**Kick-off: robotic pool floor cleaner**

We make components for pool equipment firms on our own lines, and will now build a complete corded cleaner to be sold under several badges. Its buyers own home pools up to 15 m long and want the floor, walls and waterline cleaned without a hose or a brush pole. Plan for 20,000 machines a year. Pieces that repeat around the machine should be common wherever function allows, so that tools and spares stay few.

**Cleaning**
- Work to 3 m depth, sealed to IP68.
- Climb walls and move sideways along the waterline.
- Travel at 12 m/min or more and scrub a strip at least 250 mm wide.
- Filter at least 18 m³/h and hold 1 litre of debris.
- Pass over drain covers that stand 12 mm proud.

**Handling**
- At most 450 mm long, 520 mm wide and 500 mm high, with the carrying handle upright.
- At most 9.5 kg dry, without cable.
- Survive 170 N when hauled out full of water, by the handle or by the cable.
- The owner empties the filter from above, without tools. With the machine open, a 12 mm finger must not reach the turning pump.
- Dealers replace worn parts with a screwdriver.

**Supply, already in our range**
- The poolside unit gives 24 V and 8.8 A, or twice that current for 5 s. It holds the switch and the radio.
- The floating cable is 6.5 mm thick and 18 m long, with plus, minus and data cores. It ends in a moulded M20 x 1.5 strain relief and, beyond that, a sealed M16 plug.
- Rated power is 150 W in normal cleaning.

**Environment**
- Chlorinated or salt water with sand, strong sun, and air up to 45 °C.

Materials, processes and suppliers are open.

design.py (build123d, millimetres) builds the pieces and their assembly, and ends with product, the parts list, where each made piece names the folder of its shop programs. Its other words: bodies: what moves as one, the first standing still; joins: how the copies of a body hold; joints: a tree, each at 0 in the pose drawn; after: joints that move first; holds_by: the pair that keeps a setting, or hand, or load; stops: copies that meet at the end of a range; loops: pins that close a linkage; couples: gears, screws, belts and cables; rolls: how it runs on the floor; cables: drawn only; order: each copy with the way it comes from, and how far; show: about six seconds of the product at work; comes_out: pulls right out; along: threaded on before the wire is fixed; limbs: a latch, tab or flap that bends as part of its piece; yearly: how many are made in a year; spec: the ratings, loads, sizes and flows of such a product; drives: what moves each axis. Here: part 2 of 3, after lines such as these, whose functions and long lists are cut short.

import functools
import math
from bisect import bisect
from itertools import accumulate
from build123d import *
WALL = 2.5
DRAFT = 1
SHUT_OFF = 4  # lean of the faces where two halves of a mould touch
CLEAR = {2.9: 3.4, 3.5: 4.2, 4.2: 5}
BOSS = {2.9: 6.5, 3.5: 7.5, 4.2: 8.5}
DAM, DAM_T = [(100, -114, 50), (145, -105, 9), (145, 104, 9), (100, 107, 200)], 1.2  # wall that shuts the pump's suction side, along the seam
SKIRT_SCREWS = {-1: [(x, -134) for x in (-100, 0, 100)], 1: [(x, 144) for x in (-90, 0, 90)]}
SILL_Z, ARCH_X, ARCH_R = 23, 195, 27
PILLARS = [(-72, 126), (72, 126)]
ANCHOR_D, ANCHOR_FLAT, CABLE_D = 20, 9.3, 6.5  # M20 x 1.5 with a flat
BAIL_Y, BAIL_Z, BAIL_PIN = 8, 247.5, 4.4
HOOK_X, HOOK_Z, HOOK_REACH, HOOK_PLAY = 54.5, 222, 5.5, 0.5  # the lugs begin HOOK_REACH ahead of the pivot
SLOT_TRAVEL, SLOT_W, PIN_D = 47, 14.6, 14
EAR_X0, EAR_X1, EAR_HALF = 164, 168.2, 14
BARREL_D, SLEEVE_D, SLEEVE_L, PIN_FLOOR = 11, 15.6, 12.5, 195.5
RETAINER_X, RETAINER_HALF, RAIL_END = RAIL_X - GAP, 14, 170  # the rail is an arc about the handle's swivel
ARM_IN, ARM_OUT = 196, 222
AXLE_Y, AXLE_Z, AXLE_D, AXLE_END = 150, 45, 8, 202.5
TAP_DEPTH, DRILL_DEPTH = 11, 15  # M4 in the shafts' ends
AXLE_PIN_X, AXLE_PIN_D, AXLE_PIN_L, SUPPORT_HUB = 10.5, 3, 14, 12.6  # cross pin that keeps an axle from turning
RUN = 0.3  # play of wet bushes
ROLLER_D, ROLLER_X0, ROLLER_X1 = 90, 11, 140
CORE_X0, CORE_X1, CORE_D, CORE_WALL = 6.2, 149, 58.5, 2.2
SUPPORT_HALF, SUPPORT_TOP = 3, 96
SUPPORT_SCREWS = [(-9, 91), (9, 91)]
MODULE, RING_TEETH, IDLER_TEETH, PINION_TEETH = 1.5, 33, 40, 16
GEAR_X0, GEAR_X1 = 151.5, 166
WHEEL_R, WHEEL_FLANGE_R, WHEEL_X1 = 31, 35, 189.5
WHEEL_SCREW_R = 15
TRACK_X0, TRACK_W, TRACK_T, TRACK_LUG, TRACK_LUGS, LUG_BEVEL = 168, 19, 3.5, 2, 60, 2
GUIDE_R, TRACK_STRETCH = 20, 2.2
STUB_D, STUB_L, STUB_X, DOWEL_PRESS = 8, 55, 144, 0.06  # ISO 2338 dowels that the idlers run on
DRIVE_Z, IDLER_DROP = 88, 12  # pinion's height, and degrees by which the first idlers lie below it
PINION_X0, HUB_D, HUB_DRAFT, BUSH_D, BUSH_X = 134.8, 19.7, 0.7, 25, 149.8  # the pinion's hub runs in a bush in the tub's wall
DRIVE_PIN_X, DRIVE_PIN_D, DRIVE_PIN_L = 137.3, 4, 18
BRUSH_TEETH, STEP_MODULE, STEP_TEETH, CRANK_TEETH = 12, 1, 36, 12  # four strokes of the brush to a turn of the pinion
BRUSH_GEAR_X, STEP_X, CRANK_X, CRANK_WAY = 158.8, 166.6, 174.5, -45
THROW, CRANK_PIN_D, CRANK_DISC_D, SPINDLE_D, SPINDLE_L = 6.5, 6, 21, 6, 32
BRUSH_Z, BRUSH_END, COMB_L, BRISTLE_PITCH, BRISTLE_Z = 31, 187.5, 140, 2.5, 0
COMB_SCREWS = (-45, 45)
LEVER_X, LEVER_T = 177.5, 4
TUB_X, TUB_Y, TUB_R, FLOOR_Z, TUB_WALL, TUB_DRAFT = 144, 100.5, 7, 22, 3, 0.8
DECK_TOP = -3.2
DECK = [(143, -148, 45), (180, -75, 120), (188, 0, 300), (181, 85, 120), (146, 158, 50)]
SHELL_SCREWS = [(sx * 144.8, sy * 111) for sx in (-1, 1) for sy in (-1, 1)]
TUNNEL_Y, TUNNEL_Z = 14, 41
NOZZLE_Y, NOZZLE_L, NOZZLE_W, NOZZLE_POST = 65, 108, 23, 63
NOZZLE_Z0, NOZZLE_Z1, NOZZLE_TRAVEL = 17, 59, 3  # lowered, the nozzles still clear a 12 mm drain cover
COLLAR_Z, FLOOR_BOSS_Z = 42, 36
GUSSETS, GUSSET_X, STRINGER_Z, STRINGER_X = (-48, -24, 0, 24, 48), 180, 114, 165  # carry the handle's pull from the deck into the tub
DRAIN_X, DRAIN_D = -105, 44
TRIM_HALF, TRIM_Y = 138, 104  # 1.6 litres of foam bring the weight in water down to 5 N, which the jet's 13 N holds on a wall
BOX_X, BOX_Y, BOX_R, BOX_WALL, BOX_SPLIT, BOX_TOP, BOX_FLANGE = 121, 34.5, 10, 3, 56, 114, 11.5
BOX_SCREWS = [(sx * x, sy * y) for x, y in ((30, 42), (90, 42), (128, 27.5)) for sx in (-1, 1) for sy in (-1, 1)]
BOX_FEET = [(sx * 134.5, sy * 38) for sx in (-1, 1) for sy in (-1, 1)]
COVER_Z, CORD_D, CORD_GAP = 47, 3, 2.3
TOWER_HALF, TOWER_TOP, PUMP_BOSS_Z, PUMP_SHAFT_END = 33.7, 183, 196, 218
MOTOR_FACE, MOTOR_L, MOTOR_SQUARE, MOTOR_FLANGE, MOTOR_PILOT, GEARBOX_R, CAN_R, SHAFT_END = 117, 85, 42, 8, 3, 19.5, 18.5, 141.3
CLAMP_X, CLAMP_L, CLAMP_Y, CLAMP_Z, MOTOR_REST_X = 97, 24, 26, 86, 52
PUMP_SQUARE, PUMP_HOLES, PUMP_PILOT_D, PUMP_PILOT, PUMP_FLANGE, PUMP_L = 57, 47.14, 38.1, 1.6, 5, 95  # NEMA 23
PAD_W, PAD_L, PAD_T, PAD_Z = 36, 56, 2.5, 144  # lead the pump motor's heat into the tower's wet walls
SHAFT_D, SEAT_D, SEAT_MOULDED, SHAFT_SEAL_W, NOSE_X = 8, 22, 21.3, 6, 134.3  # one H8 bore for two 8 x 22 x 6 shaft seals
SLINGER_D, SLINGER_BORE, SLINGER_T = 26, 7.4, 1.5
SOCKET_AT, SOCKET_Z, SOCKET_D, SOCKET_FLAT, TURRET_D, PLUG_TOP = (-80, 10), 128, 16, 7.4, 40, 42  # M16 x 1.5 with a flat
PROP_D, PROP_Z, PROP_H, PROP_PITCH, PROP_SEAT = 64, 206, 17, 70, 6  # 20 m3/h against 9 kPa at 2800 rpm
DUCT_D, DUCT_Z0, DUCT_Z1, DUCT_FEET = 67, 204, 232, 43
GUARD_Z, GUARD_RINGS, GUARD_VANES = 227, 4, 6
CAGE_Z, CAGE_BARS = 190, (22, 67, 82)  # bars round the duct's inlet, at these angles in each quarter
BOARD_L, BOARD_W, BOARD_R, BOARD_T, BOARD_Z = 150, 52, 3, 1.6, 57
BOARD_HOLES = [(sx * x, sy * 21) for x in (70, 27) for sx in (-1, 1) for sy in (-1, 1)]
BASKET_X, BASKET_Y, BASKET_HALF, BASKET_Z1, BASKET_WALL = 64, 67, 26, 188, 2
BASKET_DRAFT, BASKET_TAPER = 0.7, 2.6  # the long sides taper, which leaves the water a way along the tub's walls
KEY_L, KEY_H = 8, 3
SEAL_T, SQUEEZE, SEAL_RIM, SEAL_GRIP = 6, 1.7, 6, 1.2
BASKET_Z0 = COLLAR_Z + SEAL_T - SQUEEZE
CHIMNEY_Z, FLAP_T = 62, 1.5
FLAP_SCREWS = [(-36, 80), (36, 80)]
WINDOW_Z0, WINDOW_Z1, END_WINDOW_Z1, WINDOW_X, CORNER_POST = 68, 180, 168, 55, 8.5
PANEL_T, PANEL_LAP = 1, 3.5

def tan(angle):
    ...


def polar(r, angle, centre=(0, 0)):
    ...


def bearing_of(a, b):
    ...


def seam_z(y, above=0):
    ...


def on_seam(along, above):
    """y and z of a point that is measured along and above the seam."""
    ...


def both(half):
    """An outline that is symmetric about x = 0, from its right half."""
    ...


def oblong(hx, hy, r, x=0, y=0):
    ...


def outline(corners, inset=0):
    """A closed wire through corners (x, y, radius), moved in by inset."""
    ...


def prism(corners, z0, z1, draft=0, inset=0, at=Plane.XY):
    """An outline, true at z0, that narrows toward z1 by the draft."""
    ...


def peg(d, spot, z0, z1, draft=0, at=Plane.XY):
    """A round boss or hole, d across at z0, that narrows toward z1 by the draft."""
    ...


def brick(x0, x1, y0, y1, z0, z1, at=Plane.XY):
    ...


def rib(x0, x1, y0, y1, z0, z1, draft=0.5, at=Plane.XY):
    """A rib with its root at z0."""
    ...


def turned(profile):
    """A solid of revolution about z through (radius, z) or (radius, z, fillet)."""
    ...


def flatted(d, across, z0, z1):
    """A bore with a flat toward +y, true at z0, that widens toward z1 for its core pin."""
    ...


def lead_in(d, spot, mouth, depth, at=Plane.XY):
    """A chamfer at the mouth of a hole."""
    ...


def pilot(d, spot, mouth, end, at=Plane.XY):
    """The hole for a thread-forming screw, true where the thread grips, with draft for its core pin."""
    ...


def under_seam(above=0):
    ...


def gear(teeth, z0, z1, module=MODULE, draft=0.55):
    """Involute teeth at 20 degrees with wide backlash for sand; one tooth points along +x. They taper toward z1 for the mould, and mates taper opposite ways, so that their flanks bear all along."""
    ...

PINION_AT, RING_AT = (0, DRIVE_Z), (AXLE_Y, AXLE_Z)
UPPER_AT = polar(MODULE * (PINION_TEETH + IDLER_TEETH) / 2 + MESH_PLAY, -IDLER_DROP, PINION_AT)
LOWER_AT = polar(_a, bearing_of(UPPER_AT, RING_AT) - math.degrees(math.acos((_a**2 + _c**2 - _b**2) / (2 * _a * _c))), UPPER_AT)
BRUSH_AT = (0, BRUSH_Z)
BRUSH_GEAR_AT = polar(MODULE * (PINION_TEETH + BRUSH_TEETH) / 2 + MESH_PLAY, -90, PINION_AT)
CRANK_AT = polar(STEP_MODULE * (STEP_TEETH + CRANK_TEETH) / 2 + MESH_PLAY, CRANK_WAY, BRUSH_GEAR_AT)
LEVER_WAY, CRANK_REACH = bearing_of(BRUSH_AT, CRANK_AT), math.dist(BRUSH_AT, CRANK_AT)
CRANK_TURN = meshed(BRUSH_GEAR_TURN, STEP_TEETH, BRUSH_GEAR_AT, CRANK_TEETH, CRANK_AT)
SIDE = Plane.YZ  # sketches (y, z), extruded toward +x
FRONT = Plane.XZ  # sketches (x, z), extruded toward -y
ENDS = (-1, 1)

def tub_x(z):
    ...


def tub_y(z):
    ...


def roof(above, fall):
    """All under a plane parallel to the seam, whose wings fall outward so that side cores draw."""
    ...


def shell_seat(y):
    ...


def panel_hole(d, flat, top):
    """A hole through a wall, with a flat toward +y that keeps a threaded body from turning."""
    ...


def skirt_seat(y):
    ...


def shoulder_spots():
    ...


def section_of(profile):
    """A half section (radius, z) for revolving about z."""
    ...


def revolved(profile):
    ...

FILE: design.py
def retainer_drum(r):
    return peg(2 * r, (0, 0), -40, 40, at=FRONT)


def make_retainer():
    """Carries the pin along the rail, to whose arc it is curved; two lips keep it from turning."""
    r, lip, root = BARREL_D / 2, SLOT_W / 2 + 3.4, RETAINER_X - 1
    with BuildPart() as part:
        add(prism(oblong(RETAINER_HALF, lip + 2.3, 5), RETAINER_X + 1, RETAINER_X - 5, DRAFT) & (retainer_drum(RETAINER_X) - retainer_drum(RETAINER_X - 3)))
        add([rib(-5, 5, way * lip, way * (lip + 2.2), root, RETAINER_X + 3.5, DRAFT) for way in ENDS])
        revolve(section_of([(0, root), (r, root), (r - 0.15, PIN_FLOOR - 0.5), (r - 0.6, PIN_FLOOR), (0, PIN_FLOOR)]), axis=Axis.Z)
        add(pilot(4.2, (0, 0), PIN_FLOOR, RETAINER_X - 0.5), mode=Mode.SUBTRACT)
    return part.part


def ring_of(outer, inner, thickness):
    with BuildPart() as part:
        with BuildSketch():
            Circle(outer / 2)
            Circle(inner / 2, mode=Mode.SUBTRACT)
        extrude(amount=thickness)
    return part.part


def make_friction_sleeve():
    """Squeezed by a fifth between the slot's flanks, it clicks past their ribs."""
    return ring_of(SLEEVE_D, BARREL_D - 0.4, SLEEVE_L)


def make_pivot_cap():
    z = ARM_OUT + 0.2
    return revolved([(10.6, z), (13, z), (12.8, z + 9.6, 3.5), (0, z + 11), (0, z + 8.8), (10.45, z + 7.6, 1.4), (10.6, z + 1.7), (10.1, z + 1.35), (10.1, z + 0.8)])


# ---------------------------------------------------------------- chassis


def tub_body(wall=0):
    body = prism(oblong(TUB_X, TUB_Y, TUB_R), FLOOR_Z + wall, 215, -TUB_DRAFT, wall - wall * tan(TUB_DRAFT))
    return body - prism(oblong(TUB_X - TUB_WALL + 10 * wall, TUNNEL_Y + wall, 0), FLOOR_Z - 1, TUNNEL_Z + wall, DRAFT)


def deck_underside():
    return roof(DECK_TOP - TUB_WALL, -0.6)


def nozzle_outline(end, grow=0):
    return oblong(NOZZLE_L / 2 + grow, NOZZLE_W / 2 + grow, 4 + grow, 0, end * NOZZLE_Y)


def nozzle_pocket(end, grow=0):
    """A recess in the floor that holds a nozzle's ears, posts and screws above the belly."""
    return oblong(NOZZLE_POST + 8.5 + grow, NOZZLE_W / 2 + 3.5 + grow, 8 + grow, 0, end * NOZZLE_Y)


def nozzle_posts(end):
    return [(end * s * NOZZLE_POST, end * NOZZLE_Y) for s in ENDS]


POCKET_Z = COLLAR_Z - TUB_WALL
POST_Z = POCKET_Z - 12.5  # long enough for the screws to end below the tub's floor


def side_holes():
    """Holes through the right wall."""
    holes = [peg(BUSH_D, PINION_AT, BUSH_X, TUB_X - 4, HUB_DRAFT, SIDE), peg(SHAFT_D + RUN, BRUSH_AT, TUB_X - 5, BRUSH_GEAR_X, at=SIDE)]
    return holes + [peg(CLEAR[4.2], spot, TUB_X - 4, 150, at=SIDE) for spot in PILLARS] + [peg(CLEAR[4.2], spot, EAR_X0 - 1, EAR_X1 + 1, at=SIDE) for spot in shoulder_spots()]


def dowel_hole(d, spot, mouth):
    return [peg(d - DOWEL_PRESS, spot, STUB_X, mouth, at=SIDE), lead_in(d - DOWEL_PRESS, spot, mouth, -0.5, SIDE)]


def gusset(y):
    slope = prism([(TUB_X - 2, STRINGER_Z, 0), (STRINGER_X - 1, STRINGER_Z, 0), (GUSSET_X, seam_z(y) - 12, 0), (GUSSET_X, 200, 0), (TUB_X - 2, 200, 0)], -y - 5, -y + 5, at=FRONT)
    return rib(y - 1.2, y + 1.2, STRINGER_Z - 5, 205, TUB_X - 1, GUSSET_X + 1, 0.52, SIDE) & slope & under_seam(DECK_TOP - 1)


def wall_fittings():
    """Bosses for the gears with their ribs, pads, gussets and shoulder ears of the right wall, and their holes."""
    solids = [peg(14, BRUSH_AT, TUB_X - 1, TUB_X + 3, DRAFT, SIDE), peg(BUSH_D + 6, PINION_AT, TUB_X - 1, BUSH_X, DRAFT, SIDE), *(peg(11, (y, z), TUB_X, tub_x(z) + 1, at=SIDE) for y, z in PILLARS)]
    solids += [rib(-TUB_Y + TUB_R, TUB_Y - TUB_R, STRINGER_Z - 1.25, STRINGER_Z + 1.25, TUB_X - 1, STRINGER_X, 0.52, SIDE), *(gusset(y) for y in GUSSETS)]
    holes = side_holes()
    for end in ENDS:
        for y, z in (UPPER_AT, LOWER_AT):
            solids.append(peg(STUB_D + 7, (end * y, z), TUB_X - 2, GEAR_X0 + 0.5, DRAFT, SIDE))
            holes += dowel_hole(STUB_D, (end * y, z), GEAR_X0 + 0.5)
        solids += [Pos(0, end * UPPER_AT[0], UPPER_AT[1]) * Rot(a, 0, 0) * rib(-1.15, 1.15, -25, 25, TUB_X - 1, GEAR_X0 - 0.5, DRAFT, SIDE) for a in (-32, 0, 32)]
    for y, z in shoulder_spots():
        solids.append(rib(EAR_X0 - 0.05, EAR_X1 + 0.05, y - EAR_HALF, y + EAR_HALF, z - 10, z + 7, 0.52) - under_seam(DECK_TOP - 1))
    return solids, holes


def basket_guides(end):
    """Ramps that bring a basket over its nozzle."""
    x, y = basket_half(BASKET_Z0)
    fin = prism([(x + 0.5, COLLAR_Z - 1, 0), (x + 0.8, 66, 0), (x + 9, 82, 1), (x + 10, COLLAR_Z - 1, 0)], -NOZZLE_Y - 12, -NOZZLE_Y - 2, at=FRONT)
    fin &= rib(0, 99, NOZZLE_Y + 5.8, NOZZLE_Y + 8.2, COLLAR_Z - 2, 85)
    ramp = prism([(BASKET_Y + y - 0.7, FLOOR_Z + 1, 0), (BASKET_Y + basket_half(72)[1] + 0.4, 72, 0), (TUB_Y - 1, 100, 0), (TUB_Y - 1, FLOOR_Z + 1, 0)], WINDOW_X, BASKET_X, at=SIDE)
    ramp &= rib(WINDOW_X + 0.8, WINDOW_X + 3.4, 0, 120, FLOOR_Z, 105)
    return [Rot(0, 0, 90 - 90 * end) * guide for half in (fin, ramp) for guide in (half, half.mirror(Plane.YZ))]


def make_chassis():
    solids, holes = wall_fittings()
    top = FLOOR_Z + TUB_WALL
    with BuildPart() as part:
        add(tub_body())
        add(prism(both(DECK), 125, 215) - deck_underside())
        for end in ENDS:  # ribs that guide the centre supports and carry the deck
            for x in (-SUPPORT_HALF - 2.8, SUPPORT_HALF - 0.2):
                add(rib(x, x + 3, end * TUB_Y, end * (TUB_Y + 9), seam_z(end * (TUB_Y + 5), -4.7), 80, 0.52))
        add(under_seam(DECK_TOP), mode=Mode.INTERSECT)
        add([*solids, *(s.mirror(Plane.YZ) for s in solids)])
        add([peg(d, spot, TUB_X - 1, BRUSH_GEAR_X - 0.3, 0.55, SIDE) for d, spot in ((13.6, BRUSH_AT), (11.8, BRUSH_GEAR_AT), (11.8, CRANK_AT))])  # for the brush's drive, on the right only
        add(tub_body(TUB_WALL), mode=Mode.SUBTRACT)
        for end, along in zip(ENDS, (DAM[0][1], DAM[-1][1])):  # kerbs that back the top shell's dam against the suction
            y, z = on_seam(along, DECK_TOP)
            add(rib(-90, 90, y - end * (DAM_T / 2 + 0.5), y - end * (DAM_T / 2 + 2.6), z - 2, z + 4.5, DRAFT))
        for x, y in BOX_FEET:
            add(peg(10.5, (x, y), top - 1, BOX_SPLIT, DRAFT))
            add([pilot(4.2, (x, y), BOX_SPLIT, BOX_SPLIT - 14), peg(6, (x, y), FLOOR_Z - 1, BOX_SPLIT - 16.5, DRAFT)], mode=Mode.SUBTRACT)
        for end in ENDS:
            add([prism(nozzle_pocket(end, TUB_WALL), top - 1, COLLAR_Z, 0.55), *basket_guides(end)])
            add([prism(nozzle_pocket(end), FLOOR_Z - 1, POCKET_Z, 0.55), prism(nozzle_outline(end, 0.3), COLLAR_Z + 0.5, POCKET_Z - 1, -0.55)], mode=Mode.SUBTRACT)
            for spot in nozzle_posts(end):
                add(peg(BOSS[3.5], spot, POCKET_Z + 1, POST_Z, 0.55))
                add(pilot(3.5, spot, POST_Z, POST_Z + 13), mode=Mode.SUBTRACT)
            drain = (end * DRAIN_X, end * NOZZLE_Y)
            for spot in [drain, *((x, end * y) for x, y in SUPPORT_SCREWS)]:
                add(peg(BOSS[3.5], spot, top - 1, FLOOR_BOSS_Z, DRAFT))
                add(pilot(3.5, spot, FLOOR_Z, FLOOR_BOSS_Z - 1.7), mode=Mode.SUBTRACT)
            add([peg(8, polar(13, a, drain), FLOOR_Z - 1, top + 1) for a in range(0, 360, 60)], mode=Mode.SUBTRACT)
            for x, y in SKIRT_SCREWS[end]:
                add(peg(BOSS[3.5] + 0.5, (x, y), skirt_seat(y), skirt_seat(y) - 13, DRAFT))
                add([peg(11, (x, y), skirt_seat(y), skirt_seat(y) + 5), pilot(3.5, (x, y), skirt_seat(y), skirt_seat(y) - 11)], mode=Mode.SUBTRACT)
        for x, y in SHELL_SCREWS:
            add(peg(10, (x, y), shell_seat(y) - 7, shell_seat(y)))
            add(peg(CLEAR[4.2], (x, y), shell_seat(y) - 8, shell_seat(y) + 1), mode=Mode.SUBTRACT)
        add([*holes, *(h.mirror(Plane.YZ) for h in holes)], mode=Mode.SUBTRACT)
        add([hole for spot in (BRUSH_GEAR_AT, CRANK_AT) for hole in dowel_hole(SPINDLE_D, spot, BRUSH_GEAR_X - 0.3)], mode=Mode.SUBTRACT)
    return part.part


def support_outline():
    r = 30
    return [(83, FLOOR_Z, 0), (83, AXLE_Z - r, 3), (AXLE_Y + r, AXLE_Z - r, r - 0.1), (AXLE_Y + r, AXLE_Z + r, r - 0.1), (138, AXLE_Z + r, 8), (132, SUPPORT_TOP, 6), (tub_y(SUPPORT_TOP) + 0.1, SUPPORT_TOP, 0), (TUB_Y + 0.1, FLOOR_Z, 0)]


def make_centre_support():
    bore, land = AXLE_D + 0.15, 6.5
    with BuildPart() as part:
        for way in ENDS:
            add(prism(support_outline(), 0, way * SUPPORT_HALF, at=SIDE))
            add(prism(support_outline(), way * 1.4, way * (SUPPORT_HALF + 1), inset=WALL, at=SIDE), mode=Mode.SUBTRACT)
        for way in ENDS:  # a long hub holds the axle level, and a slot in its end takes the cross pin
            add(peg(15, RING_AT, 0, way * SUPPORT_HUB, 0.7, SIDE))
            add([peg(bore, RING_AT, 0, way * land, at=SIDE), peg(bore, RING_AT, way * land, way * SUPPORT_HUB, -0.7, SIDE), lead_in(bore, RING_AT, way * SUPPORT_HUB, -way * 0.8, SIDE)], mode=Mode.SUBTRACT)
            add(rib(AXLE_Y - AXLE_PIN_D / 2 - 0.1, AXLE_Y + AXLE_PIN_D / 2 + 0.1, AXLE_Z - 9, AXLE_Z + 9, way * (AXLE_PIN_X - AXLE_PIN_D / 2 - 0.3), way * (SUPPORT_HUB + 1), -3, SIDE), mode=Mode.SUBTRACT)
        add([rib(84, 98, FLOOR_Z - WALL - 0.09, FLOOR_Z + 0.04, 0, way * 14, 0.51, SIDE) for way in ENDS])  # foot
        add([peg(CLEAR[3.5], spot, FLOOR_Z - 4, FLOOR_Z + 1) for spot in SUPPORT_SCREWS], mode=Mode.SUBTRACT)
    return part.part


def make_trim_float(end):
    """Closed-cell foam under the deck, which sits on the skirt's three bosses and on the centre support."""
    def under_deck(y):
        return end * y, seam_z(end * y, DECK_TOP - TUB_WALL - 0.2), 3
    outer = [(123, SUPPORT_TOP, 3), under_deck(155)] if end > 0 else [(-174.5, SUPPORT_TOP, 3), (-173, 122, 12), under_deck(158)]
    with BuildPart() as part:
        add(prism([(end * TRIM_Y, SUPPORT_TOP, 3), *outer, under_deck(TRIM_Y)], -TRIM_HALF, TRIM_HALF, at=SIDE))
        add([peg(BOSS[3.5], (x, y), skirt_seat(y) + 2, skirt_seat(y) - 14, DRAFT) for x, y in SKIRT_SCREWS[end]], mode=Mode.SUBTRACT)
        add(brick(-SUPPORT_HALF - 3.5, SUPPORT_HALF + 3.5, end * TUB_Y, end * (TUB_Y + 10), 0, 220), mode=Mode.SUBTRACT)
    return part.part


def make_front_float():
    return make_trim_float(-1)


def make_rear_float():
    return make_trim_float(1)


def make_nozzle():
    """Slides on two posts and is held by its seal."""
    ear = POCKET_Z - WALL
    with BuildPart() as part:
        add([prism(nozzle_outline(1), ear, z, 0.55) for z in (NOZZLE_Z0, NOZZLE_Z1)])
        add(prism(oblong(NOZZLE_POST + 7, 7, 6.9, 0, NOZZLE_Y), ear, POCKET_Z))
        add([peg(11.5, spot, ear + 1, POST_Z + NOZZLE_TRAVEL, 0.55) for spot in nozzle_posts(1)])  # collars that meet the washers
        add(prism(nozzle_outline(1, -1.5), NOZZLE_Z0 - 1, NOZZLE_Z1 + 1, 0.55), mode=Mode.SUBTRACT)
        add([peg(BOSS[3.5] + 0.4, spot, POCKET_Z + 1, POST_Z, -0.55) for spot in nozzle_posts(1)], mode=Mode.SUBTRACT)
    return part.part


def make_nozzle_seal():
    """Soft closed-cell foam: it grips the nozzle with about 10 N, and the basket squeezes it by 28% with about 15 N."""
    with BuildPart() as part:
        with BuildSketch():
            RectangleRounded(NOZZLE_L + 2 * SEAL_RIM, NOZZLE_W + 2 * SEAL_RIM, 4 + SEAL_RIM)
            RectangleRounded(NOZZLE_L - 2 * SEAL_GRIP, NOZZLE_W - 2 * SEAL_GRIP, 4 - SEAL_GRIP, mode=Mode.SUBTRACT)
        extrude(amount=SEAL_T)
    return part.part


def make_drain_flap():
    return ring_of(DRAIN_D, CLEAR[3.5], FLAP_T)


# ---------------------------------------------------------------- running gear; z of most pieces is the distance from the robot's middle, but dowels, foam sleeve and track start at 0


def make_axle():
    r = AXLE_D / 2
    half = [(0, AXLE_END - DRILL_DEPTH - 1), (1.65, AXLE_END - DRILL_DEPTH), (1.65, AXLE_END - TAP_DEPTH), (2, AXLE_END - TAP_DEPTH), (2, AXLE_END), (r - 1, AXLE_END), (r, AXLE_END - 1)]  # ends tapped M4
    with BuildPart() as part:
        revolve(section_of([*half, *((x, -z) for x, z in reversed(half))]), axis=Axis.Z)
        add(peg(AXLE_PIN_D, (0, AXLE_PIN_X), -AXLE_D, AXLE_D, at=FRONT), mode=Mode.SUBTRACT)
    return part.part


def make_dowel(d, length):
    c = d / 10
    return revolved([(0, 0), (d / 2 - c, 0), (d / 2, c), (d / 2, length - c), (d / 2 - c, length), (0, length)])


def core_r(z):
    return CORE_D / 2 - (z - CORE_X0) * tan(0.55)


def wheel_screws():
    return [polar(WHEEL_SCREW_R, a) for a in (0, 120, 240)]


def make_roller_core():
    with BuildPart() as part:
        revolve(section_of([(6, CORE_X0), (core_r(CORE_X0), CORE_X0), (core_r(CORE_X1), CORE_X1), (6, CORE_X1)]), axis=Axis.Z)
        with PolarLocations(0, 8):  # ribs that key the foam
            add(rib(CORE_D / 2 - 5, CORE_D / 2 + 1.2, -2, 2, CORE_X0, CORE_X1, 0.52))
        revolve(section_of([(0, CORE_X0), (core_r(CORE_X0) - CORE_WALL, CORE_X0), (core_r(CORE_X1) - CORE_WALL, CORE_X1 - WALL, 1), (0, CORE_X1 - WALL)]), axis=Axis.Z, mode=Mode.SUBTRACT)
        for spot in wheel_screws():
            add(peg(BOSS[3.5], spot, CORE_X1 - 1, CORE_X1 - 14, DRAFT))
            add(pilot(3.5, spot, CORE_X1, CORE_X1 - 15), mode=Mode.SUBTRACT)
    return part.part


def make_foam_sleeve():
    return ring_of(ROLLER_D, CORE_D - 2.5, ROLLER_X1 - ROLLER_X0)


def make_end_bush():
    """A light press in the core; the centre support shuts it in."""
    z0, hub, seat, bore = SUPPORT_HALF + 0.4, SUPPORT_HUB + 0.4, CORE_D / 2 - CORE_WALL + 0.04, (AXLE_D + RUN) / 2
    with BuildPart() as part:
        revolve(section_of([(8.3, z0), (31, z0), (31, CORE_X0), (seat, CORE_X0), (seat - 0.07, CORE_X0 + 7), (seat - 0.7, CORE_X0 + 8), (seat - 2, CORE_X0 + 8), (seat - 2.15, CORE_X0), (10.6, CORE_X0), (10.4, hub + WALL),
                            (bore + 2.6, hub + WALL), (bore + 2.4, hub + 13), (bore + 0.1, hub + 13), (bore - 0.05, hub + 0.8), (bore + 0.75, hub), (8.1, hub)]), axis=Axis.Z)
        with PolarLocations(19.5, 6, 30):  # the roller floods and drains through these
            add(peg(9, (0, 0), z0 - 1, CORE_X0 + 1), mode=Mode.SUBTRACT)
    return part.part


def make_toothed_ring():
    with BuildPart() as part:
        revolve(section_of([(4.4, CORE_X1 - 5), (5.8, CORE_X1 - 5), (5.9, CORE_X1), (31.5, CORE_X1), (31.5, GEAR_X0), (4.4, GEAR_X0)]), axis=Axis.Z)
        add(gear(RING_TEETH, GEAR_X0, GEAR_X1) - peg(40.4, (0, 0), GEAR_X0, GEAR_X1 + 1, -DRAFT))
        for spot in wheel_screws():
            add(peg(7.6, spot, GEAR_X0, GEAR_X1, 0.55))
            add(peg(CLEAR[3.5], spot, GEAR_X1 + 1, CORE_X1 - 1, 0.55), mode=Mode.SUBTRACT)
        add([peg(6, (-x, -y), CORE_X1 - 1, GEAR_X0 + 1) for x, y in wheel_screws()], mode=Mode.SUBTRACT)  # clear the core's gate
    return part.part


def make_wheel():
    bore, web, seat = (AXLE_D + RUN) / 2, GEAR_X1 + WALL, TRACK_X0 + TRACK_W + 0.3
    with BuildPart() as part:
        revolve(section_of([(bore + 0.5, GEAR_X1), (WHEEL_FLANGE_R, GEAR_X1), (WHEEL_FLANGE_R, TRACK_X0 - 0.4), (WHEEL_R, TRACK_X0 - 0.3), (WHEEL_R, seat), (WHEEL_FLANGE_R, seat + 0.1), (WHEEL_FLANGE_R, WHEEL_X1),
                            (WHEEL_R - 2.3, WHEEL_X1), (WHEEL_R - 2.6, web, 1), (bore + 2.8, web, 1), (bore + 2.5, WHEEL_X1), (bore + 0.17, WHEEL_X1), (bore - 0.05, GEAR_X1 + 0.5)]), axis=Axis.Z)
        revolve(section_of([(19, GEAR_X1), (19.1, GEAR_X1 - 1.8), (19.9, GEAR_X1 - 1.8), (20.3, GEAR_X1 - 1.4), (20.33, GEAR_X1)]), axis=Axis.Z)  # centres the toothed ring
        add(peg(4.2, (-WHEEL_SCREW_R, 0), GEAR_X1, GEAR_X1 - 1.8, DRAFT))  # land for the gate
        with PolarLocations(0, 6, 30):
            add(rib(bore + 1.5, WHEEL_R - 1.5, -0.9, 0.9, web - 1, WHEEL_X1 - 8, 0.55))
        add([peg(CLEAR[3.5], spot, GEAR_X1 - 1, web + 1) for spot in wheel_screws()], mode=Mode.SUBTRACT)
    return part.part


def make_axle_collar():
    z0, z1, bore = WHEEL_X1 + 0.5, ARCH_X + 1, AXLE_D / 2 + 0.1
    return revolved([(bore, z0), (14.9, z0, 0.8), (15, z1 - 0.2), (13, z1 - 0.2), (12.9, z0 + 2.2), (bore + 3.3, z0 + 2.2), (bore + 3.2, z1), (bore, z1)])


IDLER_X0, IDLER_X1 = GEAR_X0 + 0.8, GEAR_X1 - 0.3


def make_idler():
    """The lower ones are fitted the other way round."""
    z0, z1 = IDLER_X0, IDLER_X1
    middle, rim, hub = (z0 + z1) / 2, MODULE * (IDLER_TEETH / 2 - 3.1), STUB_D / 2 + 3.2
    with BuildPart() as part:
        add(gear(IDLER_TEETH, z0, z1))
        for way in ENDS:
            revolve(section_of([(hub, middle + way * 1.25), (rim, middle + way * 1.25), (rim + 0.15, middle + way * 8), (hub - 0.15, middle + way * 8)]), axis=Axis.Z, mode=Mode.SUBTRACT)
        with PolarLocations(0, 4):
            add([rib(hub - 1, rim + 1, -0.9, 0.9, middle, middle + way * 5, 1) for way in ENDS])
        add([peg(STUB_D + 0.25, (0, 0), z0, z1), lead_in(STUB_D + 0.25, (0, 0), z0, 0.4), lead_in(STUB_D + 0.25, (0, 0), z1, -0.4)], mode=Mode.SUBTRACT)
    return part.part


def make_guide_roller():
    z0, z1, bore = GEAR_X1 + 0.2, WHEEL_X1 - 1, (STUB_D + RUN) / 2
    with BuildPart() as part:
        revolve(section_of([(bore + 0.5, z0), (GUIDE_R + 2.5, z0), (GUIDE_R + 2.5, TRACK_X0 - 0.3), (GUIDE_R + 0.15, TRACK_X0 - 0.3), (GUIDE_R - 0.15, z1 - 1), (GUIDE_R - 0.6, z1), (GUIDE_R - 1.9, z1), (GUIDE_R - 2.2, z0 + WALL),
                            (bore + 2.8, z0 + WALL), (bore + 2.55, z1), (bore + 0.16, z1), (bore - 0.05, z0 + 0.5)]), axis=Axis.Z)
        with PolarLocations(0, 6):
            add(rib(bore + 1.5, GUIDE_R - 1, -0.9, 0.9, z0 + 1, z1 - 6, 0.55))
    return part.part


def make_pinion():
    """Runs in its bush, so that the motor's shaft bears no tooth force; the shaft's cross pin drives a slot in its hub."""
    slot = DRIVE_PIN_D / 2 + 0.15
    with BuildPart() as part:
        add([gear(PINION_TEETH, GEAR_X1, GEAR_X0), peg(HUB_D, (0, 0), GEAR_X0, PINION_X0, HUB_DRAFT)])
        add(peg(HUB_D - 7, (0, 0), PINION_X0, GEAR_X1 - 3, HUB_DRAFT), mode=Mode.SUBTRACT)
        add([rib(-slot, slot, -HUB_D, HUB_D, DRIVE_PIN_X + 2.7, PINION_X0 - 1, -0.52), rib(-slot, slot, -HUB_D, HUB_D, PINION_X0 + 0.6, PINION_X0 - 1, -45)], mode=Mode.SUBTRACT)
    return part.part


def make_pinion_bush():
    """A press in the tub's wall, which it shuts; its spigot centres the motor box's nose."""
    def drafted(d, z):
        return d / 2 - (BUSH_X - z) * tan(HUB_DRAFT), z
    face, step, tip = GEAR_X0 - 0.3, NOSE_X + 0.2, NOSE_X - 2.2
    outer, bore, spigot = BUSH_D + 0.08, HUB_D + 0.22, SEAT_D / 2 - 0.08
    return revolved([drafted(bore, face - 0.5), drafted(bore + 1, face), (BUSH_D / 2 + 1.5, face), (BUSH_D / 2 + 1.5, BUSH_X), drafted(outer, BUSH_X), drafted(outer, step + 0.5), drafted(outer - 1, step),
                     (spigot, step), (spigot, tip + 0.3), (spigot - 0.3, tip), drafted(bore, tip)])


def track_line(out):
    """The track's line (y, z) round both wheels and the guide rollers, out from their rims."""
    rims = [(RING_AT, WHEEL_R), (UPPER_AT, GUIDE_R), ((-UPPER_AT[0], UPPER_AT[1]), GUIDE_R), ((-AXLE_Y, AXLE_Z), WHEEL_R)]
    ways = [bearing_of(a, b) - math.degrees(math.acos((r - s) / math.dist(a, b))) for (a, r), (b, s) in zip(rims, rims[1:] + rims[:1])]
    edges = []
    for k, (centre, r) in enumerate(rims):
        a0, (following, s) = ways[k - 1], rims[(k + 1) % 4]
        sweep = (ways[k] - a0) % 360
        edges += [Edge.make_three_point_arc(*(polar(r + out, a0 + sweep * f, centre) for f in (0, 0.5, 1))), Edge.make_line(polar(r + out, ways[k], centre), polar(s + out, ways[k], following))]
    return Wire(edges)


def make_track():
    """80 Shore A, moulded 14 mm short, so that it pulls with 11 N; drawn into the rims by as much as it stretches."""
    back = track_line(TRACK_T)
    places = [Location(back @ (k / TRACK_LUGS), (back % (k / TRACK_LUGS)).get_signed_angle(Vector(1, 0))) for k in range(TRACK_LUGS)]
    lug = prism([(-3.6, 0.8, 0), (-1.8, -TRACK_LUG, 0), (1.8, -TRACK_LUG, 0), (3.6, 0.8, 0)], 0, TRACK_W)
    lug -= prism([(0, TRACK_W, 0), (-2 * TRACK_LUG, TRACK_W, 0), (-2 * TRACK_LUG, TRACK_W - 2 * LUG_BEVEL, 0)], -5, 5, at=SIDE)
    with BuildPart() as part:
        with BuildSketch():
            add(Face(back))
            add(Face(track_line(-TRACK_STRETCH)), mode=Mode.SUBTRACT)
        extrude(amount=TRACK_W, dir=(0, 0, 1))
        with Locations(*places):
            add(lug)
    return part.part


# ---------------------------------------------------------------- vibrating brush

BRUSH_START = -TUB_X - 3
COMB_HOLES = [sx * (COMB_L / 2 + 0.3) + dx for sx in ENDS for dx in COMB_SCREWS]


def make_brush_shaft():
    """Along x, with its flat and the combs' holes on top."""
    r = SHAFT_D / 2
    with BuildPart() as part:
        add(Rot(0, 90, 0) * turned([(0, BRUSH_START), (r - 0.5, BRUSH_START), (r, BRUSH_START + 0.5), (r, BRUSH_END - 0.5), (r - 0.5, BRUSH_END), (2, BRUSH_END), (2, BRUSH_END - TAP_DEPTH),
                                    (1.65, BRUSH_END - TAP_DEPTH), (1.65, BRUSH_END - DRILL_DEPTH), (0, BRUSH_END - DRILL_DEPTH - 1)]))
        add(brick(LEVER_X, BRUSH_END + 1, -r, r, r - 1, r + 1), mode=Mode.SUBTRACT)
        with Locations(*((x, 0, 0) for x in COMB_HOLES)):
            Cylinder(1.5, 2 * SHAFT_D, mode=Mode.SUBTRACT)  # M3
    return part.part


def make_brush_comb():
    """Soft PVC, about the brush shaft's axis."""
    r, tip = SHAFT_D / 2, BRISTLE_Z - BRUSH_Z
    count, root = round(COMB_L / BRISTLE_PITCH), tip + 11
    with BuildPart() as part:
        add(brick(-COMB_L / 2, COMB_L / 2, -r - 1, r + 1, -r - 2.2, -r))
        for way in ENDS:
            add([rib(-COMB_L / 2, COMB_L / 2, way * (r + 0.05), way * (r + 2.25), -r, z, 0.55) for z in (1, root)])
            with GridLocations(BRISTLE_PITCH, 1, count - 1, 1):
                add(rib(-0.65, 0.65, way * (r + 0.3), way * (r + 2), root, tip, 0.6))
        add([peg(3.4, (x, 0), -r - 4, 0) for x in COMB_SCREWS], mode=Mode.SUBTRACT)
    return part.part


def make_brush_gear():
    """Driven by the right pinion."""
    with BuildPart() as part:
        add([gear(BRUSH_TEETH, STEP_X, BRUSH_GEAR_X, draft=0), gear(STEP_TEETH, STEP_X, CRANK_X - 0.4, STEP_MODULE)])
        add([peg(SPINDLE_D + 0.2, (0, 0), BRUSH_GEAR_X, CRANK_X), lead_in(SPINDLE_D + 0.2, (0, 0), BRUSH_GEAR_X, 0.4)], mode=Mode.SUBTRACT)
        revolve(section_of([(5.4, CRANK_X), (5.6, STEP_X + 2.5), (14, STEP_X + 2.5), (14.2, CRANK_X)]), axis=Axis.Z, mode=Mode.SUBTRACT)
    return part.part


CRANK_PIN = polar(THROW, LEVER_WAY - CRANK_TURN)


def make_brush_crank():
    """At 440 rpm it swings the brush 15 degrees each way, so that the tips outrun the floor in both strokes; its disc shuts the brush gear in."""
    face, tip = LEVER_X - 0.4, LEVER_X + LEVER_T + 0.5
    with BuildPart() as part:
        add([gear(CRANK_TEETH, CRANK_X, STEP_X, STEP_MODULE), peg(SPINDLE_D + 3.2, (0, 0), STEP_X, BRUSH_GEAR_X, 0.7)])
        add([peg(CRANK_DISC_D, (0, 0), CRANK_X, face), peg(CRANK_PIN_D, CRANK_PIN, face, tip, 0.7)])
        add([peg(SPINDLE_D + 0.2, (0, 0), BRUSH_GEAR_X, CRANK_X), peg(SPINDLE_D + 0.2, (0, 0), CRANK_X, face, -3), lead_in(SPINDLE_D + 0.2, (0, 0), BRUSH_GEAR_X, 0.4), peg(2.4, CRANK_PIN, tip, face, DRAFT)], mode=Mode.SUBTRACT)
    return part.part

def make_brush_lever():
    half, along = CRANK_PIN_D / 2 + 0.1, Rot(0, 0, LEVER_WAY)
    tip, wide = CRANK_REACH + THROW + half + 4, half + 4
    with BuildPart() as part:
        add([along * prism(oblong(tip / 2 + wide / 2, wide, wide - 0.1, tip / 2 - wide / 2), LEVER_X, LEVER_X + LEVER_T, 0.55), peg(13.6, (0, 0), LEVER_X, BRUSH_END + 0.2, 0.55)])
        add(along * prism(oblong(THROW + half + 0.6, half, half - 0.01, CRANK_REACH), LEVER_X, LEVER_X + LEVER_T + 1, -0.55), mode=Mode.SUBTRACT)
        add(Rot(0, 0, 180) * flatted(SHAFT_D + 0.03, SHAFT_D - 0.97, LEVER_X - 0.1, BRUSH_END + 1), mode=Mode.SUBTRACT)
    return part.part


# ---------------------------------------------------------------- motor block

BOX_PLAN = oblong(BOX_X, BOX_Y, BOX_R)
BOX_RIM = COVER_Z + BOX_WALL + CORD_GAP
CLAMP_SCREWS = [(sx * CLAMP_X, sy * CLAMP_Y) for sx in ENDS for sy in ENDS]
PUMP_SCREWS = [(sx * PUMP_HOLES / 2, sy * PUMP_HOLES / 2) for sx in ENDS for sy in ENDS]
PUMP_FACE = TOWER_TOP - BOX_WALL
PUMP_NOSE = PUMP_FACE + PUMP_PILOT + 2 * SHAFT_SEAL_W + 0.6


def box_body(wall=0):
    body = prism(BOX_PLAN, BOX_RIM - wall, BOX_TOP - wall, 0.55, wall)
    return body.fuse(prism(oblong(TOWER_HALF, TOWER_HALF, 6), BOX_TOP - 5, TOWER_TOP - wall, 0.55, wall), peg(TURRET_D - 2 * wall, SOCKET_AT, BOX_TOP - 5, SOCKET_Z - wall, DRAFT))


def seal_bore(d, z0, z1):
    """One bore for two shaft seals with grease between them, which stop on the motor's pilot."""
    mouth = SEAT_D / 2 + 0.5
    return turned([(0, z0), (d / 2, z0), (d / 2, z1 - mouth + d / 2), (mouth, z1), (0, z1)])


def motor_seat():
    """Ribs under the roof: four that the right drive motor's face bears on, two that take its torque from the square flange, and one that the clamp presses it against."""
    z0, z1, side = DRIVE_Z - MOTOR_SQUARE / 2, BOX_TOP - 2, MOTOR_SQUARE / 2 + 0.05
    ribs = [brick(MOTOR_FACE, BOX_X - 2, sy * y, sy * (y + 1.4), z0, z1) for sy in ENDS for y in (12.5, 17.5)]
    for sy in ENDS:
        x = MOTOR_FACE - MOTOR_FLANGE + 0.5
        ribs.append(prism([(x, sy * (side + 0.8), 0), (x + 1.5, sy * side, 0), (BOX_X - 1.5, sy * side, 0), (BOX_X - 1.5, sy * (side + 2.8), 0), (x, sy * (side + 2.8), 0)], z1, z0, 0.5))
    return [*ribs, rib(MOTOR_REST_X - 1.2, MOTOR_REST_X + 1.2, -BOX_Y + 2, BOX_Y - 2, z1, DRIVE_Z + CAN_R)]


def make_motor_box(seat=SEAT_D):
    """Only the three shafts and the socket pass its wall; every screw ends in a blind boss."""
    across = [Plane(origin=(0, 0, DRIVE_Z), x_dir=(0, sx, 0), z_dir=(sx, 0, 0)) for sx in ENDS]
    with BuildPart() as part:
        add([box_body(), prism(BOX_PLAN, BOX_SPLIT, BOX_SPLIT + BOX_WALL, inset=-BOX_FLANGE)])
        add([prism(oblong(12, 9, 5.5, x - math.copysign(6, x), y - math.copysign(2.5, y)), BOX_SPLIT, BOX_SPLIT + BOX_WALL) for x, y in BOX_FEET])
        add([peg(BOSS[3.5], spot, BOX_SPLIT + 1, BOX_SPLIT + 13, DRAFT) for spot in BOX_SCREWS])
        add([rib(x - 1, x + 1, math.copysign(BOX_Y - 2, y), y, BOX_SPLIT + 1, BOX_SPLIT + 12, DRAFT) for x, y in BOX_SCREWS if abs(y) > BOX_Y])
        add([peg(SEAT_D + 6.2, (0, 0), TOWER_TOP - 1, PUMP_NOSE, DRAFT), peg(PUMP_PILOT_D + 6, (0, 0), TOWER_TOP - 1, TOWER_TOP + PUMP_PILOT, DRAFT)])
        add([peg(BOSS[4.2] + 1, spot, TOWER_TOP - 1, PUMP_BOSS_Z, DRAFT) for spot in PUMP_SCREWS])
        for sx, at in zip(ENDS, across):
            add(peg(SEAT_D + 6.2, (0, 0), BOX_X - 2, NOSE_X, DRAFT, at))
            add([peg(10.6, (sx * DUCT_FEET, 0), BOX_TOP - 1, TOWER_TOP, 0.55), rib(sx * (TOWER_HALF - 2), sx * (DUCT_FEET - 2.5), -1.5, 1.5, BOX_TOP - 1, TOWER_TOP - 1, 0.52)])
        add(box_body(BOX_WALL), mode=Mode.SUBTRACT)
        add([Rot(0, 0, turn) * one for turn in (0, 180) for one in motor_seat()])
        add([prism(both([(3.5, -3.5, 3.4), (3.5, 6.5, 0)]), BOX_TOP - 2, CLAMP_Z, 0.65).moved(Pos(x, y) * Rot(0, 0, 90 - math.copysign(90, y))) for x, y in CLAMP_SCREWS])
        for sx, at in zip(ENDS, across):
            add(at.location * seal_bore(seat, MOTOR_FACE, NOSE_X), mode=Mode.SUBTRACT)
            add([peg(6.4, (sx * DUCT_FEET, 0), BOX_TOP - 4, TOWER_TOP - 14.5, 0.55), pilot(3.5, (sx * DUCT_FEET, 0), TOWER_TOP, TOWER_TOP - 11.5)], mode=Mode.SUBTRACT)
        add([seal_bore(seat, PUMP_FACE, PUMP_NOSE), peg(PUMP_PILOT_D + 0.1, (0, 0), PUMP_FACE, PUMP_FACE + PUMP_PILOT + 0.1), Pos(*SOCKET_AT) * panel_hole(SOCKET_D, SOCKET_FLAT, SOCKET_Z)], mode=Mode.SUBTRACT)
        add([*(pilot(4.2, spot, PUMP_FACE, PUMP_BOSS_Z - BOX_WALL) for spot in PUMP_SCREWS), *(pilot(3.5, spot, CLAMP_Z, BOX_TOP - BOX_WALL) for spot in CLAMP_SCREWS)], mode=Mode.SUBTRACT)
        add([pilot(3.5, spot, BOX_SPLIT, BOX_SPLIT + 11) for spot in BOX_SCREWS], mode=Mode.SUBTRACT)
        add([peg(CLEAR[4.2] + 0.2, spot, BOX_SPLIT - 1, BOX_SPLIT + 4) for spot in BOX_FEET], mode=Mode.SUBTRACT)  # with play, as the pinions' bushes locate the block
    return part.part


def make_motor_clamp():
    """A saddle under the gearbox, behind its flange."""
    x0, x1, r = CLAMP_X - CLAMP_L / 2, CLAMP_X + CLAMP_L / 2, GEARBOX_R - 0.04
    with BuildPart() as part:
        add([peg(2 * (r + BOX_WALL), PINION_AT, x0, x1, at=SIDE), brick(x0, x1, -CLAMP_Y - 4.6, CLAMP_Y + 4.6, CLAMP_Z - BOX_WALL, CLAMP_Z)])
        add(rib(x0, x1, -BOX_Y, BOX_Y, CLAMP_Z, BOX_SPLIT, 0.52), mode=Mode.INTERSECT)
        add([peg(2 * r, PINION_AT, x0, x1, at=SIDE), *(peg(CLEAR[3.5], (CLAMP_X, sy * CLAMP_Y), CLAMP_Z - 4, CLAMP_Z) for sy in ENDS)], mode=Mode.SUBTRACT)
    return part.part


def make_box_cover():
    floor = COVER_Z + BOX_WALL
    with BuildPart() as part:
        add([prism(BOX_PLAN, BOX_SPLIT - BOX_WALL, BOX_SPLIT, inset=-BOX_FLANGE), prism(BOX_PLAN, BOX_SPLIT - BOX_WALL, COVER_Z, DRAFT, -3.2)])
        add(prism(BOX_PLAN, floor, BOX_SPLIT + 1, -DRAFT, -0.4), mode=Mode.SUBTRACT)
        add(prism(BOX_PLAN, floor, BOX_SPLIT - 1, DRAFT, BOX_WALL + 0.4) - prism(BOX_PLAN, floor, BOX_SPLIT, -DRAFT, BOX_WALL + 2.6))  # inner wall of the cord's groove
        add([peg(BOSS[2.9], spot, floor - 1, BOARD_Z, DRAFT) for spot in BOARD_HOLES])
        add([rib(x - 1, x + 1, -BOX_Y + 5, BOX_Y - 5, floor - 1, floor + 3, DRAFT) for x in (-92, -49, 0, 49, 92)])
        add([*(pilot(2.9, spot, BOARD_Z, BOARD_Z - 8.4) for spot in BOARD_HOLES), *(peg(CLEAR[3.5], spot, BOX_SPLIT - 4, BOX_SPLIT + 1) for spot in BOX_SCREWS)], mode=Mode.SUBTRACT)
    return part.part


def make_box_cord():
    path = outline(BOX_PLAN, BOX_WALL / 2)
    with BuildPart() as part:
        add(Solid.sweep(Face(Wire.make_circle(CORD_D / 2, Plane(origin=path @ 0, z_dir=path % 0))), path))
    return part.part


def make_control_board():
    with BuildPart() as part:
        with BuildSketch():
            RectangleRounded(BOARD_L, BOARD_W, BOARD_R)
            with Locations(*BOARD_HOLES):
                Circle(1.6, mode=Mode.SUBTRACT)
        extrude(amount=BOARD_T)
    return part.part


def make_drive_motor():
    """Planetary gearmotor with a square flange and a pilot; its face is z = 0."""
    pilot_r = SEAT_D / 2 - 0.02
    with BuildPart() as part:
        with BuildSketch():
            RectangleRounded(MOTOR_SQUARE, MOTOR_SQUARE, 3)
        extrude(amount=-MOTOR_FLANGE)
        revolve(section_of([(0, MOTOR_PILOT), (pilot_r - 0.5, MOTOR_PILOT), (pilot_r, MOTOR_PILOT - 0.5), (pilot_r, -1), (GEARBOX_R, -1), (GEARBOX_R, -33), (CAN_R, -33), (CAN_R, 9 - MOTOR_L), (CAN_R - 1, 9 - MOTOR_L),
                            (CAN_R - 1, -MOTOR_L, 2), (0, -MOTOR_L)]), axis=Axis.Z)
        add(peg(SHAFT_D + 0.1, (0, 0), -15, MOTOR_PILOT), mode=Mode.SUBTRACT)
    return part.part


def make_drive_shaft():
    r, end = SHAFT_D / 2, SHAFT_END - MOTOR_FACE
    with BuildPart() as part:
        revolve(section_of([(0, -14.9), (r, -14.9), (r, end - 1.5), (r - 0.6, end), (0, end)]), axis=Axis.Z)
        add(peg(DRIVE_PIN_D, (0, DRIVE_PIN_X - MOTOR_FACE), -SHAFT_D, SHAFT_D, at=FRONT), mode=Mode.SUBTRACT)
    return part.part


def make_pump_motor():
    """Brushless, with its driver in the tail and its corners relieved for the screws; its face is z = 0."""
    with BuildPart() as part:
        with BuildSketch():
            RectangleRounded(PUMP_SQUARE, PUMP_SQUARE, 4)
        extrude(amount=-PUMP_L)
        add(peg(PUMP_PILOT_D, (0, 0), 0, PUMP_PILOT))
        add([prism(oblong(8, 8, 4, x + math.copysign(3, x), y + math.copysign(3, y)), -PUMP_FLANGE, -PUMP_L) for x, y in PUMP_SCREWS], mode=Mode.SUBTRACT)
        add([peg(SHAFT_D + 0.1, (0, 0), -65, PUMP_PILOT), *(peg(5, spot, -PUMP_FLANGE, 0) for spot in PUMP_SCREWS)], mode=Mode.SUBTRACT)
    return part.part


def make_heat_pad():
    with BuildPart() as part:
        with BuildSketch():
            RectangleRounded(PAD_W, PAD_L, 2)
        extrude(amount=PAD_T)
    return part.part


def make_pump_shaft():
    r, seat, step, end = SHAFT_D / 2, PROP_SEAT / 2, PROP_Z - PUMP_FACE, PUMP_SHAFT_END - PUMP_FACE
    with BuildPart() as part:
        revolve(section_of([(0, -64.9), (r, -64.9), (r, step - 0.5), (r - 0.5, step), (seat, step), (seat, end - 0.4), (seat - 0.4, end), (1.5, end), (1.5, end - 8), (0, end - 8)]), axis=Axis.Z)
        add(brick(-r, r, seat - 0.6, r, step, end), mode=Mode.SUBTRACT)
    return part.part


def make_shaft_seal():
    r, case = SHAFT_D / 2, SEAT_D / 2 + 0.08  # the rubber skin is moulded oversize
    return revolved([(r - 0.1, 0), (case - 0.3, 0), (case, 0.8), (case, SHAFT_SEAL_W), (9.4, SHAFT_SEAL_W), (9.4, 2), (r + 2, 2), (r + 2, 5), (r - 0.2, 5), (r - 0.2, 4.2), (r + 0.6, 2.4), (r - 0.1, 0.8)])


def make_slinger():
    """Stretched onto the pump's shaft, it throws grit clear of the seals."""
    return ring_of(SLINGER_D, SLINGER_BORE, SLINGER_T)


BLADE = [(0, 25), (8, 29.6), (16, 31.4), (25, 32), (34, 32), (43, 32), (52, 32), (61, 32), (70, 31.2), (78, 29), (86, 24)]  # angle, tip radius


def blade_z(angle):
    return PROP_Z + PROP_PITCH * angle / 360


def radial_loft(sections):
    """A solid through outlines (radius, z) that stand at angles round z."""
    return Solid.make_loft([Wire.make_polygon([(*polar(r, angle), z) for r, z in points]) for angle, points in sections])


def under_blade():
    """The room beneath one blade."""
    return radial_loft([(a, [(5.5, PROP_Z - 8), (36, PROP_Z - 8), (36, blade_z(a)), (5.5, blade_z(a))]) for a in range(-4, 93, 12)])


def make_propeller():
    top = PROP_Z + PROP_H + 2
    blade = radial_loft([(a, [(4.8, blade_z(a) - 1.7), (r * PROP_D / 64, blade_z(a) - 0.9), (r * PROP_D / 64, blade_z(a) + 0.9), (4.8, blade_z(a) + 1.7)]) for a, r in BLADE])
    with BuildPart() as part:
        revolve(section_of([(0, PROP_Z - 2), (6.3, PROP_Z - 2), (6.1, top, 0.6), (0, top)]), axis=Axis.Z)
        with PolarLocations(0, 3):
            add([blade, under_blade() & peg(12.9, (0, 0), PROP_Z - 2, top, -0.55)])  # the hub's draft turns round beneath the blades
        add([peg(SHAFT_D + 0.4, (0, 0), PROP_Z - 3, PROP_Z), flatted(PROP_SEAT + 0.04, PROP_SEAT - 0.56, PUMP_SHAFT_END + 0.2, PROP_Z - 1)], mode=Mode.SUBTRACT)
        add([peg(3.3, (0, 0), PUMP_SHAFT_END, top + 1), peg(6.4, (0, 0), PUMP_SHAFT_END + 2.5, top + 1)], mode=Mode.SUBTRACT)
    return part.part


LUG_Y0, LUG_Y1 = 7.5, 20.5


def lug_outline(sx):
    corners = [(20, LUG_Y0), (HOOK_X - 4, LUG_Y0), (HOOK_X - 4, BAIL_Y - HOOK_REACH), (HOOK_X + 4, BAIL_Y - HOOK_REACH), (HOOK_X + 4, LUG_Y1), (20, LUG_Y1)]
    return [(sx * x, y, 0) for x, y in corners]


def make_duct():
    r = DUCT_D / 2
    with BuildPart() as part:
        revolve(section_of([(r + 1.4, DUCT_Z0), (r + WALL + 0.4, DUCT_Z0), (r + WALL, DUCT_Z1), (r, DUCT_Z1), (r + 0.38, DUCT_Z0 + 2)]), axis=Axis.Z)
        pitch = r / (GUARD_RINGS + 1)
        for k in range(1, GUARD_RINGS + 1):
            add(peg(2 * k * pitch + 1.5, (0, 0), DUCT_Z1, GUARD_Z, DRAFT) - peg(2 * k * pitch - 1.5, (0, 0), DUCT_Z1, GUARD_Z, -DRAFT))
        with PolarLocations(0, GUARD_VANES):
            add(rib(-0.5, r + 1, -0.9, 0.9, DUCT_Z1, GUARD_Z, DRAFT))
        with Locations(*(Rot(0, 0, turn + way * a) for turn in (0, 180) for way in ENDS for a in CAGE_BARS)):
            add(rib(r + 0.45, r + WALL + 0.3, -1.6, 1.6, DUCT_Z0 + 2, CAGE_Z, 0.55))
        for sx in ENDS:
            add([prism([(sx * (r + 1.5), -5, 0), (sx * (r + 4.6), -5, 0), (sx * (r + 4.6), 5, 0), (sx * (r + 1.5), 5, 0)], TOWER_TOP, DUCT_Z0 + 8, 0.55), prism(oblong(6.5, 4.8, 2, sx * (DUCT_FEET - 0.5), 0), TOWER_TOP, TOWER_TOP + WALL)])
            add(peg(CLEAR[3.5], (sx * DUCT_FEET, 0), TOWER_TOP - 1, TOWER_TOP + 4), mode=Mode.SUBTRACT)
            gusset = rib(sx * 20, sx * (HOOK_X + 4), LUG_Y1 - 4, LUG_Y1 - 1.5, HOOK_Z, DUCT_Z0, 0.55) & prism([(sx * 20, DUCT_Z0 + 2, 0), (sx * (HOOK_X + 4), HOOK_Z, 0), (sx * 20, HOOK_Z, 0)], -40, 0, at=FRONT)
            pad = prism(lug_outline(sx), DUCT_Z0, HOOK_Z) & peg(DUCT_D + 2 * WALL + 0.8, (0, 0), DUCT_Z0, HOOK_Z, -0.8)  # the draft turns round beneath a lug
            lug = prism(lug_outline(sx), HOOK_Z, HOOK_Z + 3.4, DRAFT) + gusset + pad
            add(lug - peg(DUCT_D + 2, (0, 0), DUCT_Z0, DUCT_Z1))  # the lid's hooks catch under these
    return part.part


def hex_nut(across, bore, height):
    with BuildPart() as part:
        with BuildSketch():
            RegularPolygon(across / 2, 6, major_radius=False)
            Circle(bore / 2, mode=Mode.SUBTRACT)
        extrude(amount=height)
    return part.part


def knurled_nut(outer, bore, height):
    """Turned by hand."""
    with BuildPart() as part:
        with BuildSketch():
            Circle(outer / 2)
            Circle(bore / 2, mode=Mode.SUBTRACT)
            with PolarLocations(outer / 2, 24):
                Circle(0.7, mode=Mode.SUBTRACT)
        extrude(amount=height)
    return part.part


def threaded_neck(d, flat, length):
    return peg(d, (0, 0), -length, 0) & brick(-d, d, -d, flat, -length, 0)


def make_anchor():
    """Moulded onto the floating cable, whose pull it puts into the well's floor, with a soft bend guard; its flange is z = 0."""
    with BuildPart() as part:
        revolve(section_of([(0, 0), (14, 0), (14, 3, 1), (8, 3, 2), (CABLE_D / 2 + 1.5, 18), (0, 18)]), axis=Axis.Z)
        add(threaded_neck(ANCHOR_D, ANCHOR_FLAT, 12))
        add(peg(CABLE_D, (0, 0), -12, 18), mode=Mode.SUBTRACT)
    return part.part


def socket_pins():
    return [polar(3, a) for a in (30, 150, 270)]


def make_socket():
    """Sealed three-pole socket with a groove for its O-ring; its flange is z = 0."""
    r = SOCKET_D / 2
    with BuildPart() as part:
        revolve(section_of([(0, 0), (8.4, 0), (8.4, 1.5), (11, 1.5), (11, 0), (12.5, 0), (12.5, 3.5), (r, 3.5), (r, 13), (6, 13), (6, 4), (0, 4)]), axis=Axis.Z)
        add([threaded_neck(SOCKET_D, SOCKET_FLAT, 12), brick(-1, 1, 5, 6.5, 4, 13), *(peg(1.6, spot, 4, 11) for spot in socket_pins())])
    return part.part


def make_socket_ring():
    with BuildPart() as part:
        Torus(9.5, 1)
    return part.part


def make_plug():
    return revolved([(0, 13), (SOCKET_D / 2, 13), (SOCKET_D / 2, 4.5), (9.1, 4.5), (9.1, 18), (7.5, 18), (7.5, 30), (CABLE_D / 2 + 1.2, PLUG_TOP), (0, PLUG_TOP)])


# ---------------------------------------------------------------- filter

CATCH_Z, CATCH_HALF = BASKET_Z1 - 12, 5


def basket_half(z):
    return BASKET_X - (BASKET_Z1 - z) * tan(BASKET_DRAFT), BASKET_HALF - (BASKET_Z1 - z) * tan(BASKET_TAPER)


def basket_body(wall=0):
    return Solid.make_loft([Pos(0, 0, z) * outline(oblong(*basket_half(z), 4, 0, BASKET_Y), wall) for z in (BASKET_Z1 + wall, BASKET_Z0 + wall)], ruled=True)


def basket_windows(way):
    bar = 4
    wide, high = (2 * WINDOW_X - 2 * bar) / 3, (WINDOW_Z1 - WINDOW_Z0 - bar) / 2
    return [prism(oblong(wide / 2, high / 2, 2, i * (wide + bar), WINDOW_Z0 + high / 2 + j * (high + bar)), -BASKET_Y - way * (BASKET_HALF - 9), -BASKET_Y - way * (BASKET_HALF + 2), -2, at=FRONT) for i in (-1, 0, 1) for j in (0, 1)]


def end_window(grow=0):
    """Corners (across, up) about the middle of a basket's end window."""
    middle = (WINDOW_Z0 + END_WINDOW_Z1) / 2
    return both([(basket_half(z)[1] - CORNER_POST + grow, z - middle + way * grow, 2) for z, way in zip((WINDOW_Z0, END_WINDOW_Z1), ENDS)])


def basket_key(grow=0):
    """A lug on the inner rim, which enters the holder only the right way round."""
    y = BASKET_Y - BASKET_HALF
    return brick(-KEY_L / 2 - grow, KEY_L / 2 + grow, y + 0.1 - 10 * grow, y + BASKET_WALL - 0.2 + grow, BASKET_Z1, BASKET_Z1 + KEY_H)


def make_filter_basket():
    ends = [Pos(0, BASKET_Y, (WINDOW_Z0 + END_WINDOW_Z1) / 2) * prism(end_window(), sx * (BASKET_X - 4), sx * (BASKET_X + 1), -2, at=SIDE) for sx in ENDS]
    with BuildPart() as part:
        add([basket_body(), basket_key(), *(brick(sx * (BASKET_X - 1), sx * (BASKET_X + 1.2), BASKET_Y - 8, BASKET_Y + 8, CATCH_Z, BASKET_Z1) for sx in ENDS)])
        add([basket_body(BASKET_WALL), *basket_windows(1), *basket_windows(-1), *ends], mode=Mode.SUBTRACT)
        add([prism(nozzle_outline(1, 2.6), CHIMNEY_Z, BASKET_Z0 + 1, -0.55), *(prism(oblong(3.1, 3, 2.9, x, y), CHIMNEY_Z, BASKET_Z0 + 1, -0.55) for x, y in FLAP_SCREWS)])
        add([prism(nozzle_outline(1, 0.7), CHIMNEY_Z + 1, BASKET_Z0 - 1, -0.55), prism(nozzle_outline(1, 2.2), BASKET_Z0, BASKET_Z0 + 2, 45)], mode=Mode.SUBTRACT)
        add([pilot(2.9, spot, CHIMNEY_Z, BASKET_Z0 + BASKET_WALL) for spot in FLAP_SCREWS], mode=Mode.SUBTRACT)
    return part.part


def make_filter_panel():
    with BuildPart() as part:
        with BuildSketch():
            RectangleRounded(2 * (WINDOW_X + PANEL_LAP), WINDOW_Z1 - WINDOW_Z0 + 2 * PANEL_LAP, 3)
        extrude(amount=PANEL_T)
    return part.part


def make_end_panel():
    with BuildPart() as part:
        add(prism(end_window(PANEL_LAP), 0, PANEL_T))
    return part.part


def make_inlet_flap():
    with BuildPart() as part:
        with BuildSketch():
            with Locations((0, NOZZLE_Y + 2.6)):
                RectangleRounded(NOZZLE_L + 6, NOZZLE_W + 11.2, 5)
            with Locations(*FLAP_SCREWS):
                Circle(1.55, mode=Mode.SUBTRACT)
        extrude(amount=FLAP_T)
    return part.part


def holder_windows():
    """The mould's pins that reach down to the hooks' barbs; their free sides lean, to shut on the core."""
    back, wide = BASKET_X + 1.65, CATCH_HALF + 0.6
    pin = rib(BASKET_X - 0.1, back + 0.1, BASKET_Y - wide, BASKET_Y + wide, CATCH_Z - 0.1, BASKET_Z1 + 4, -SHUT_OFF) - brick(back, 90, BASKET_Y - CATCH_HALF, BASKET_Y + CATCH_HALF, 0, 200)
    return [pin, pin.mirror(Plane.YZ), pin.mirror(Plane.XZ), Rot(0, 0, 180) * pin]
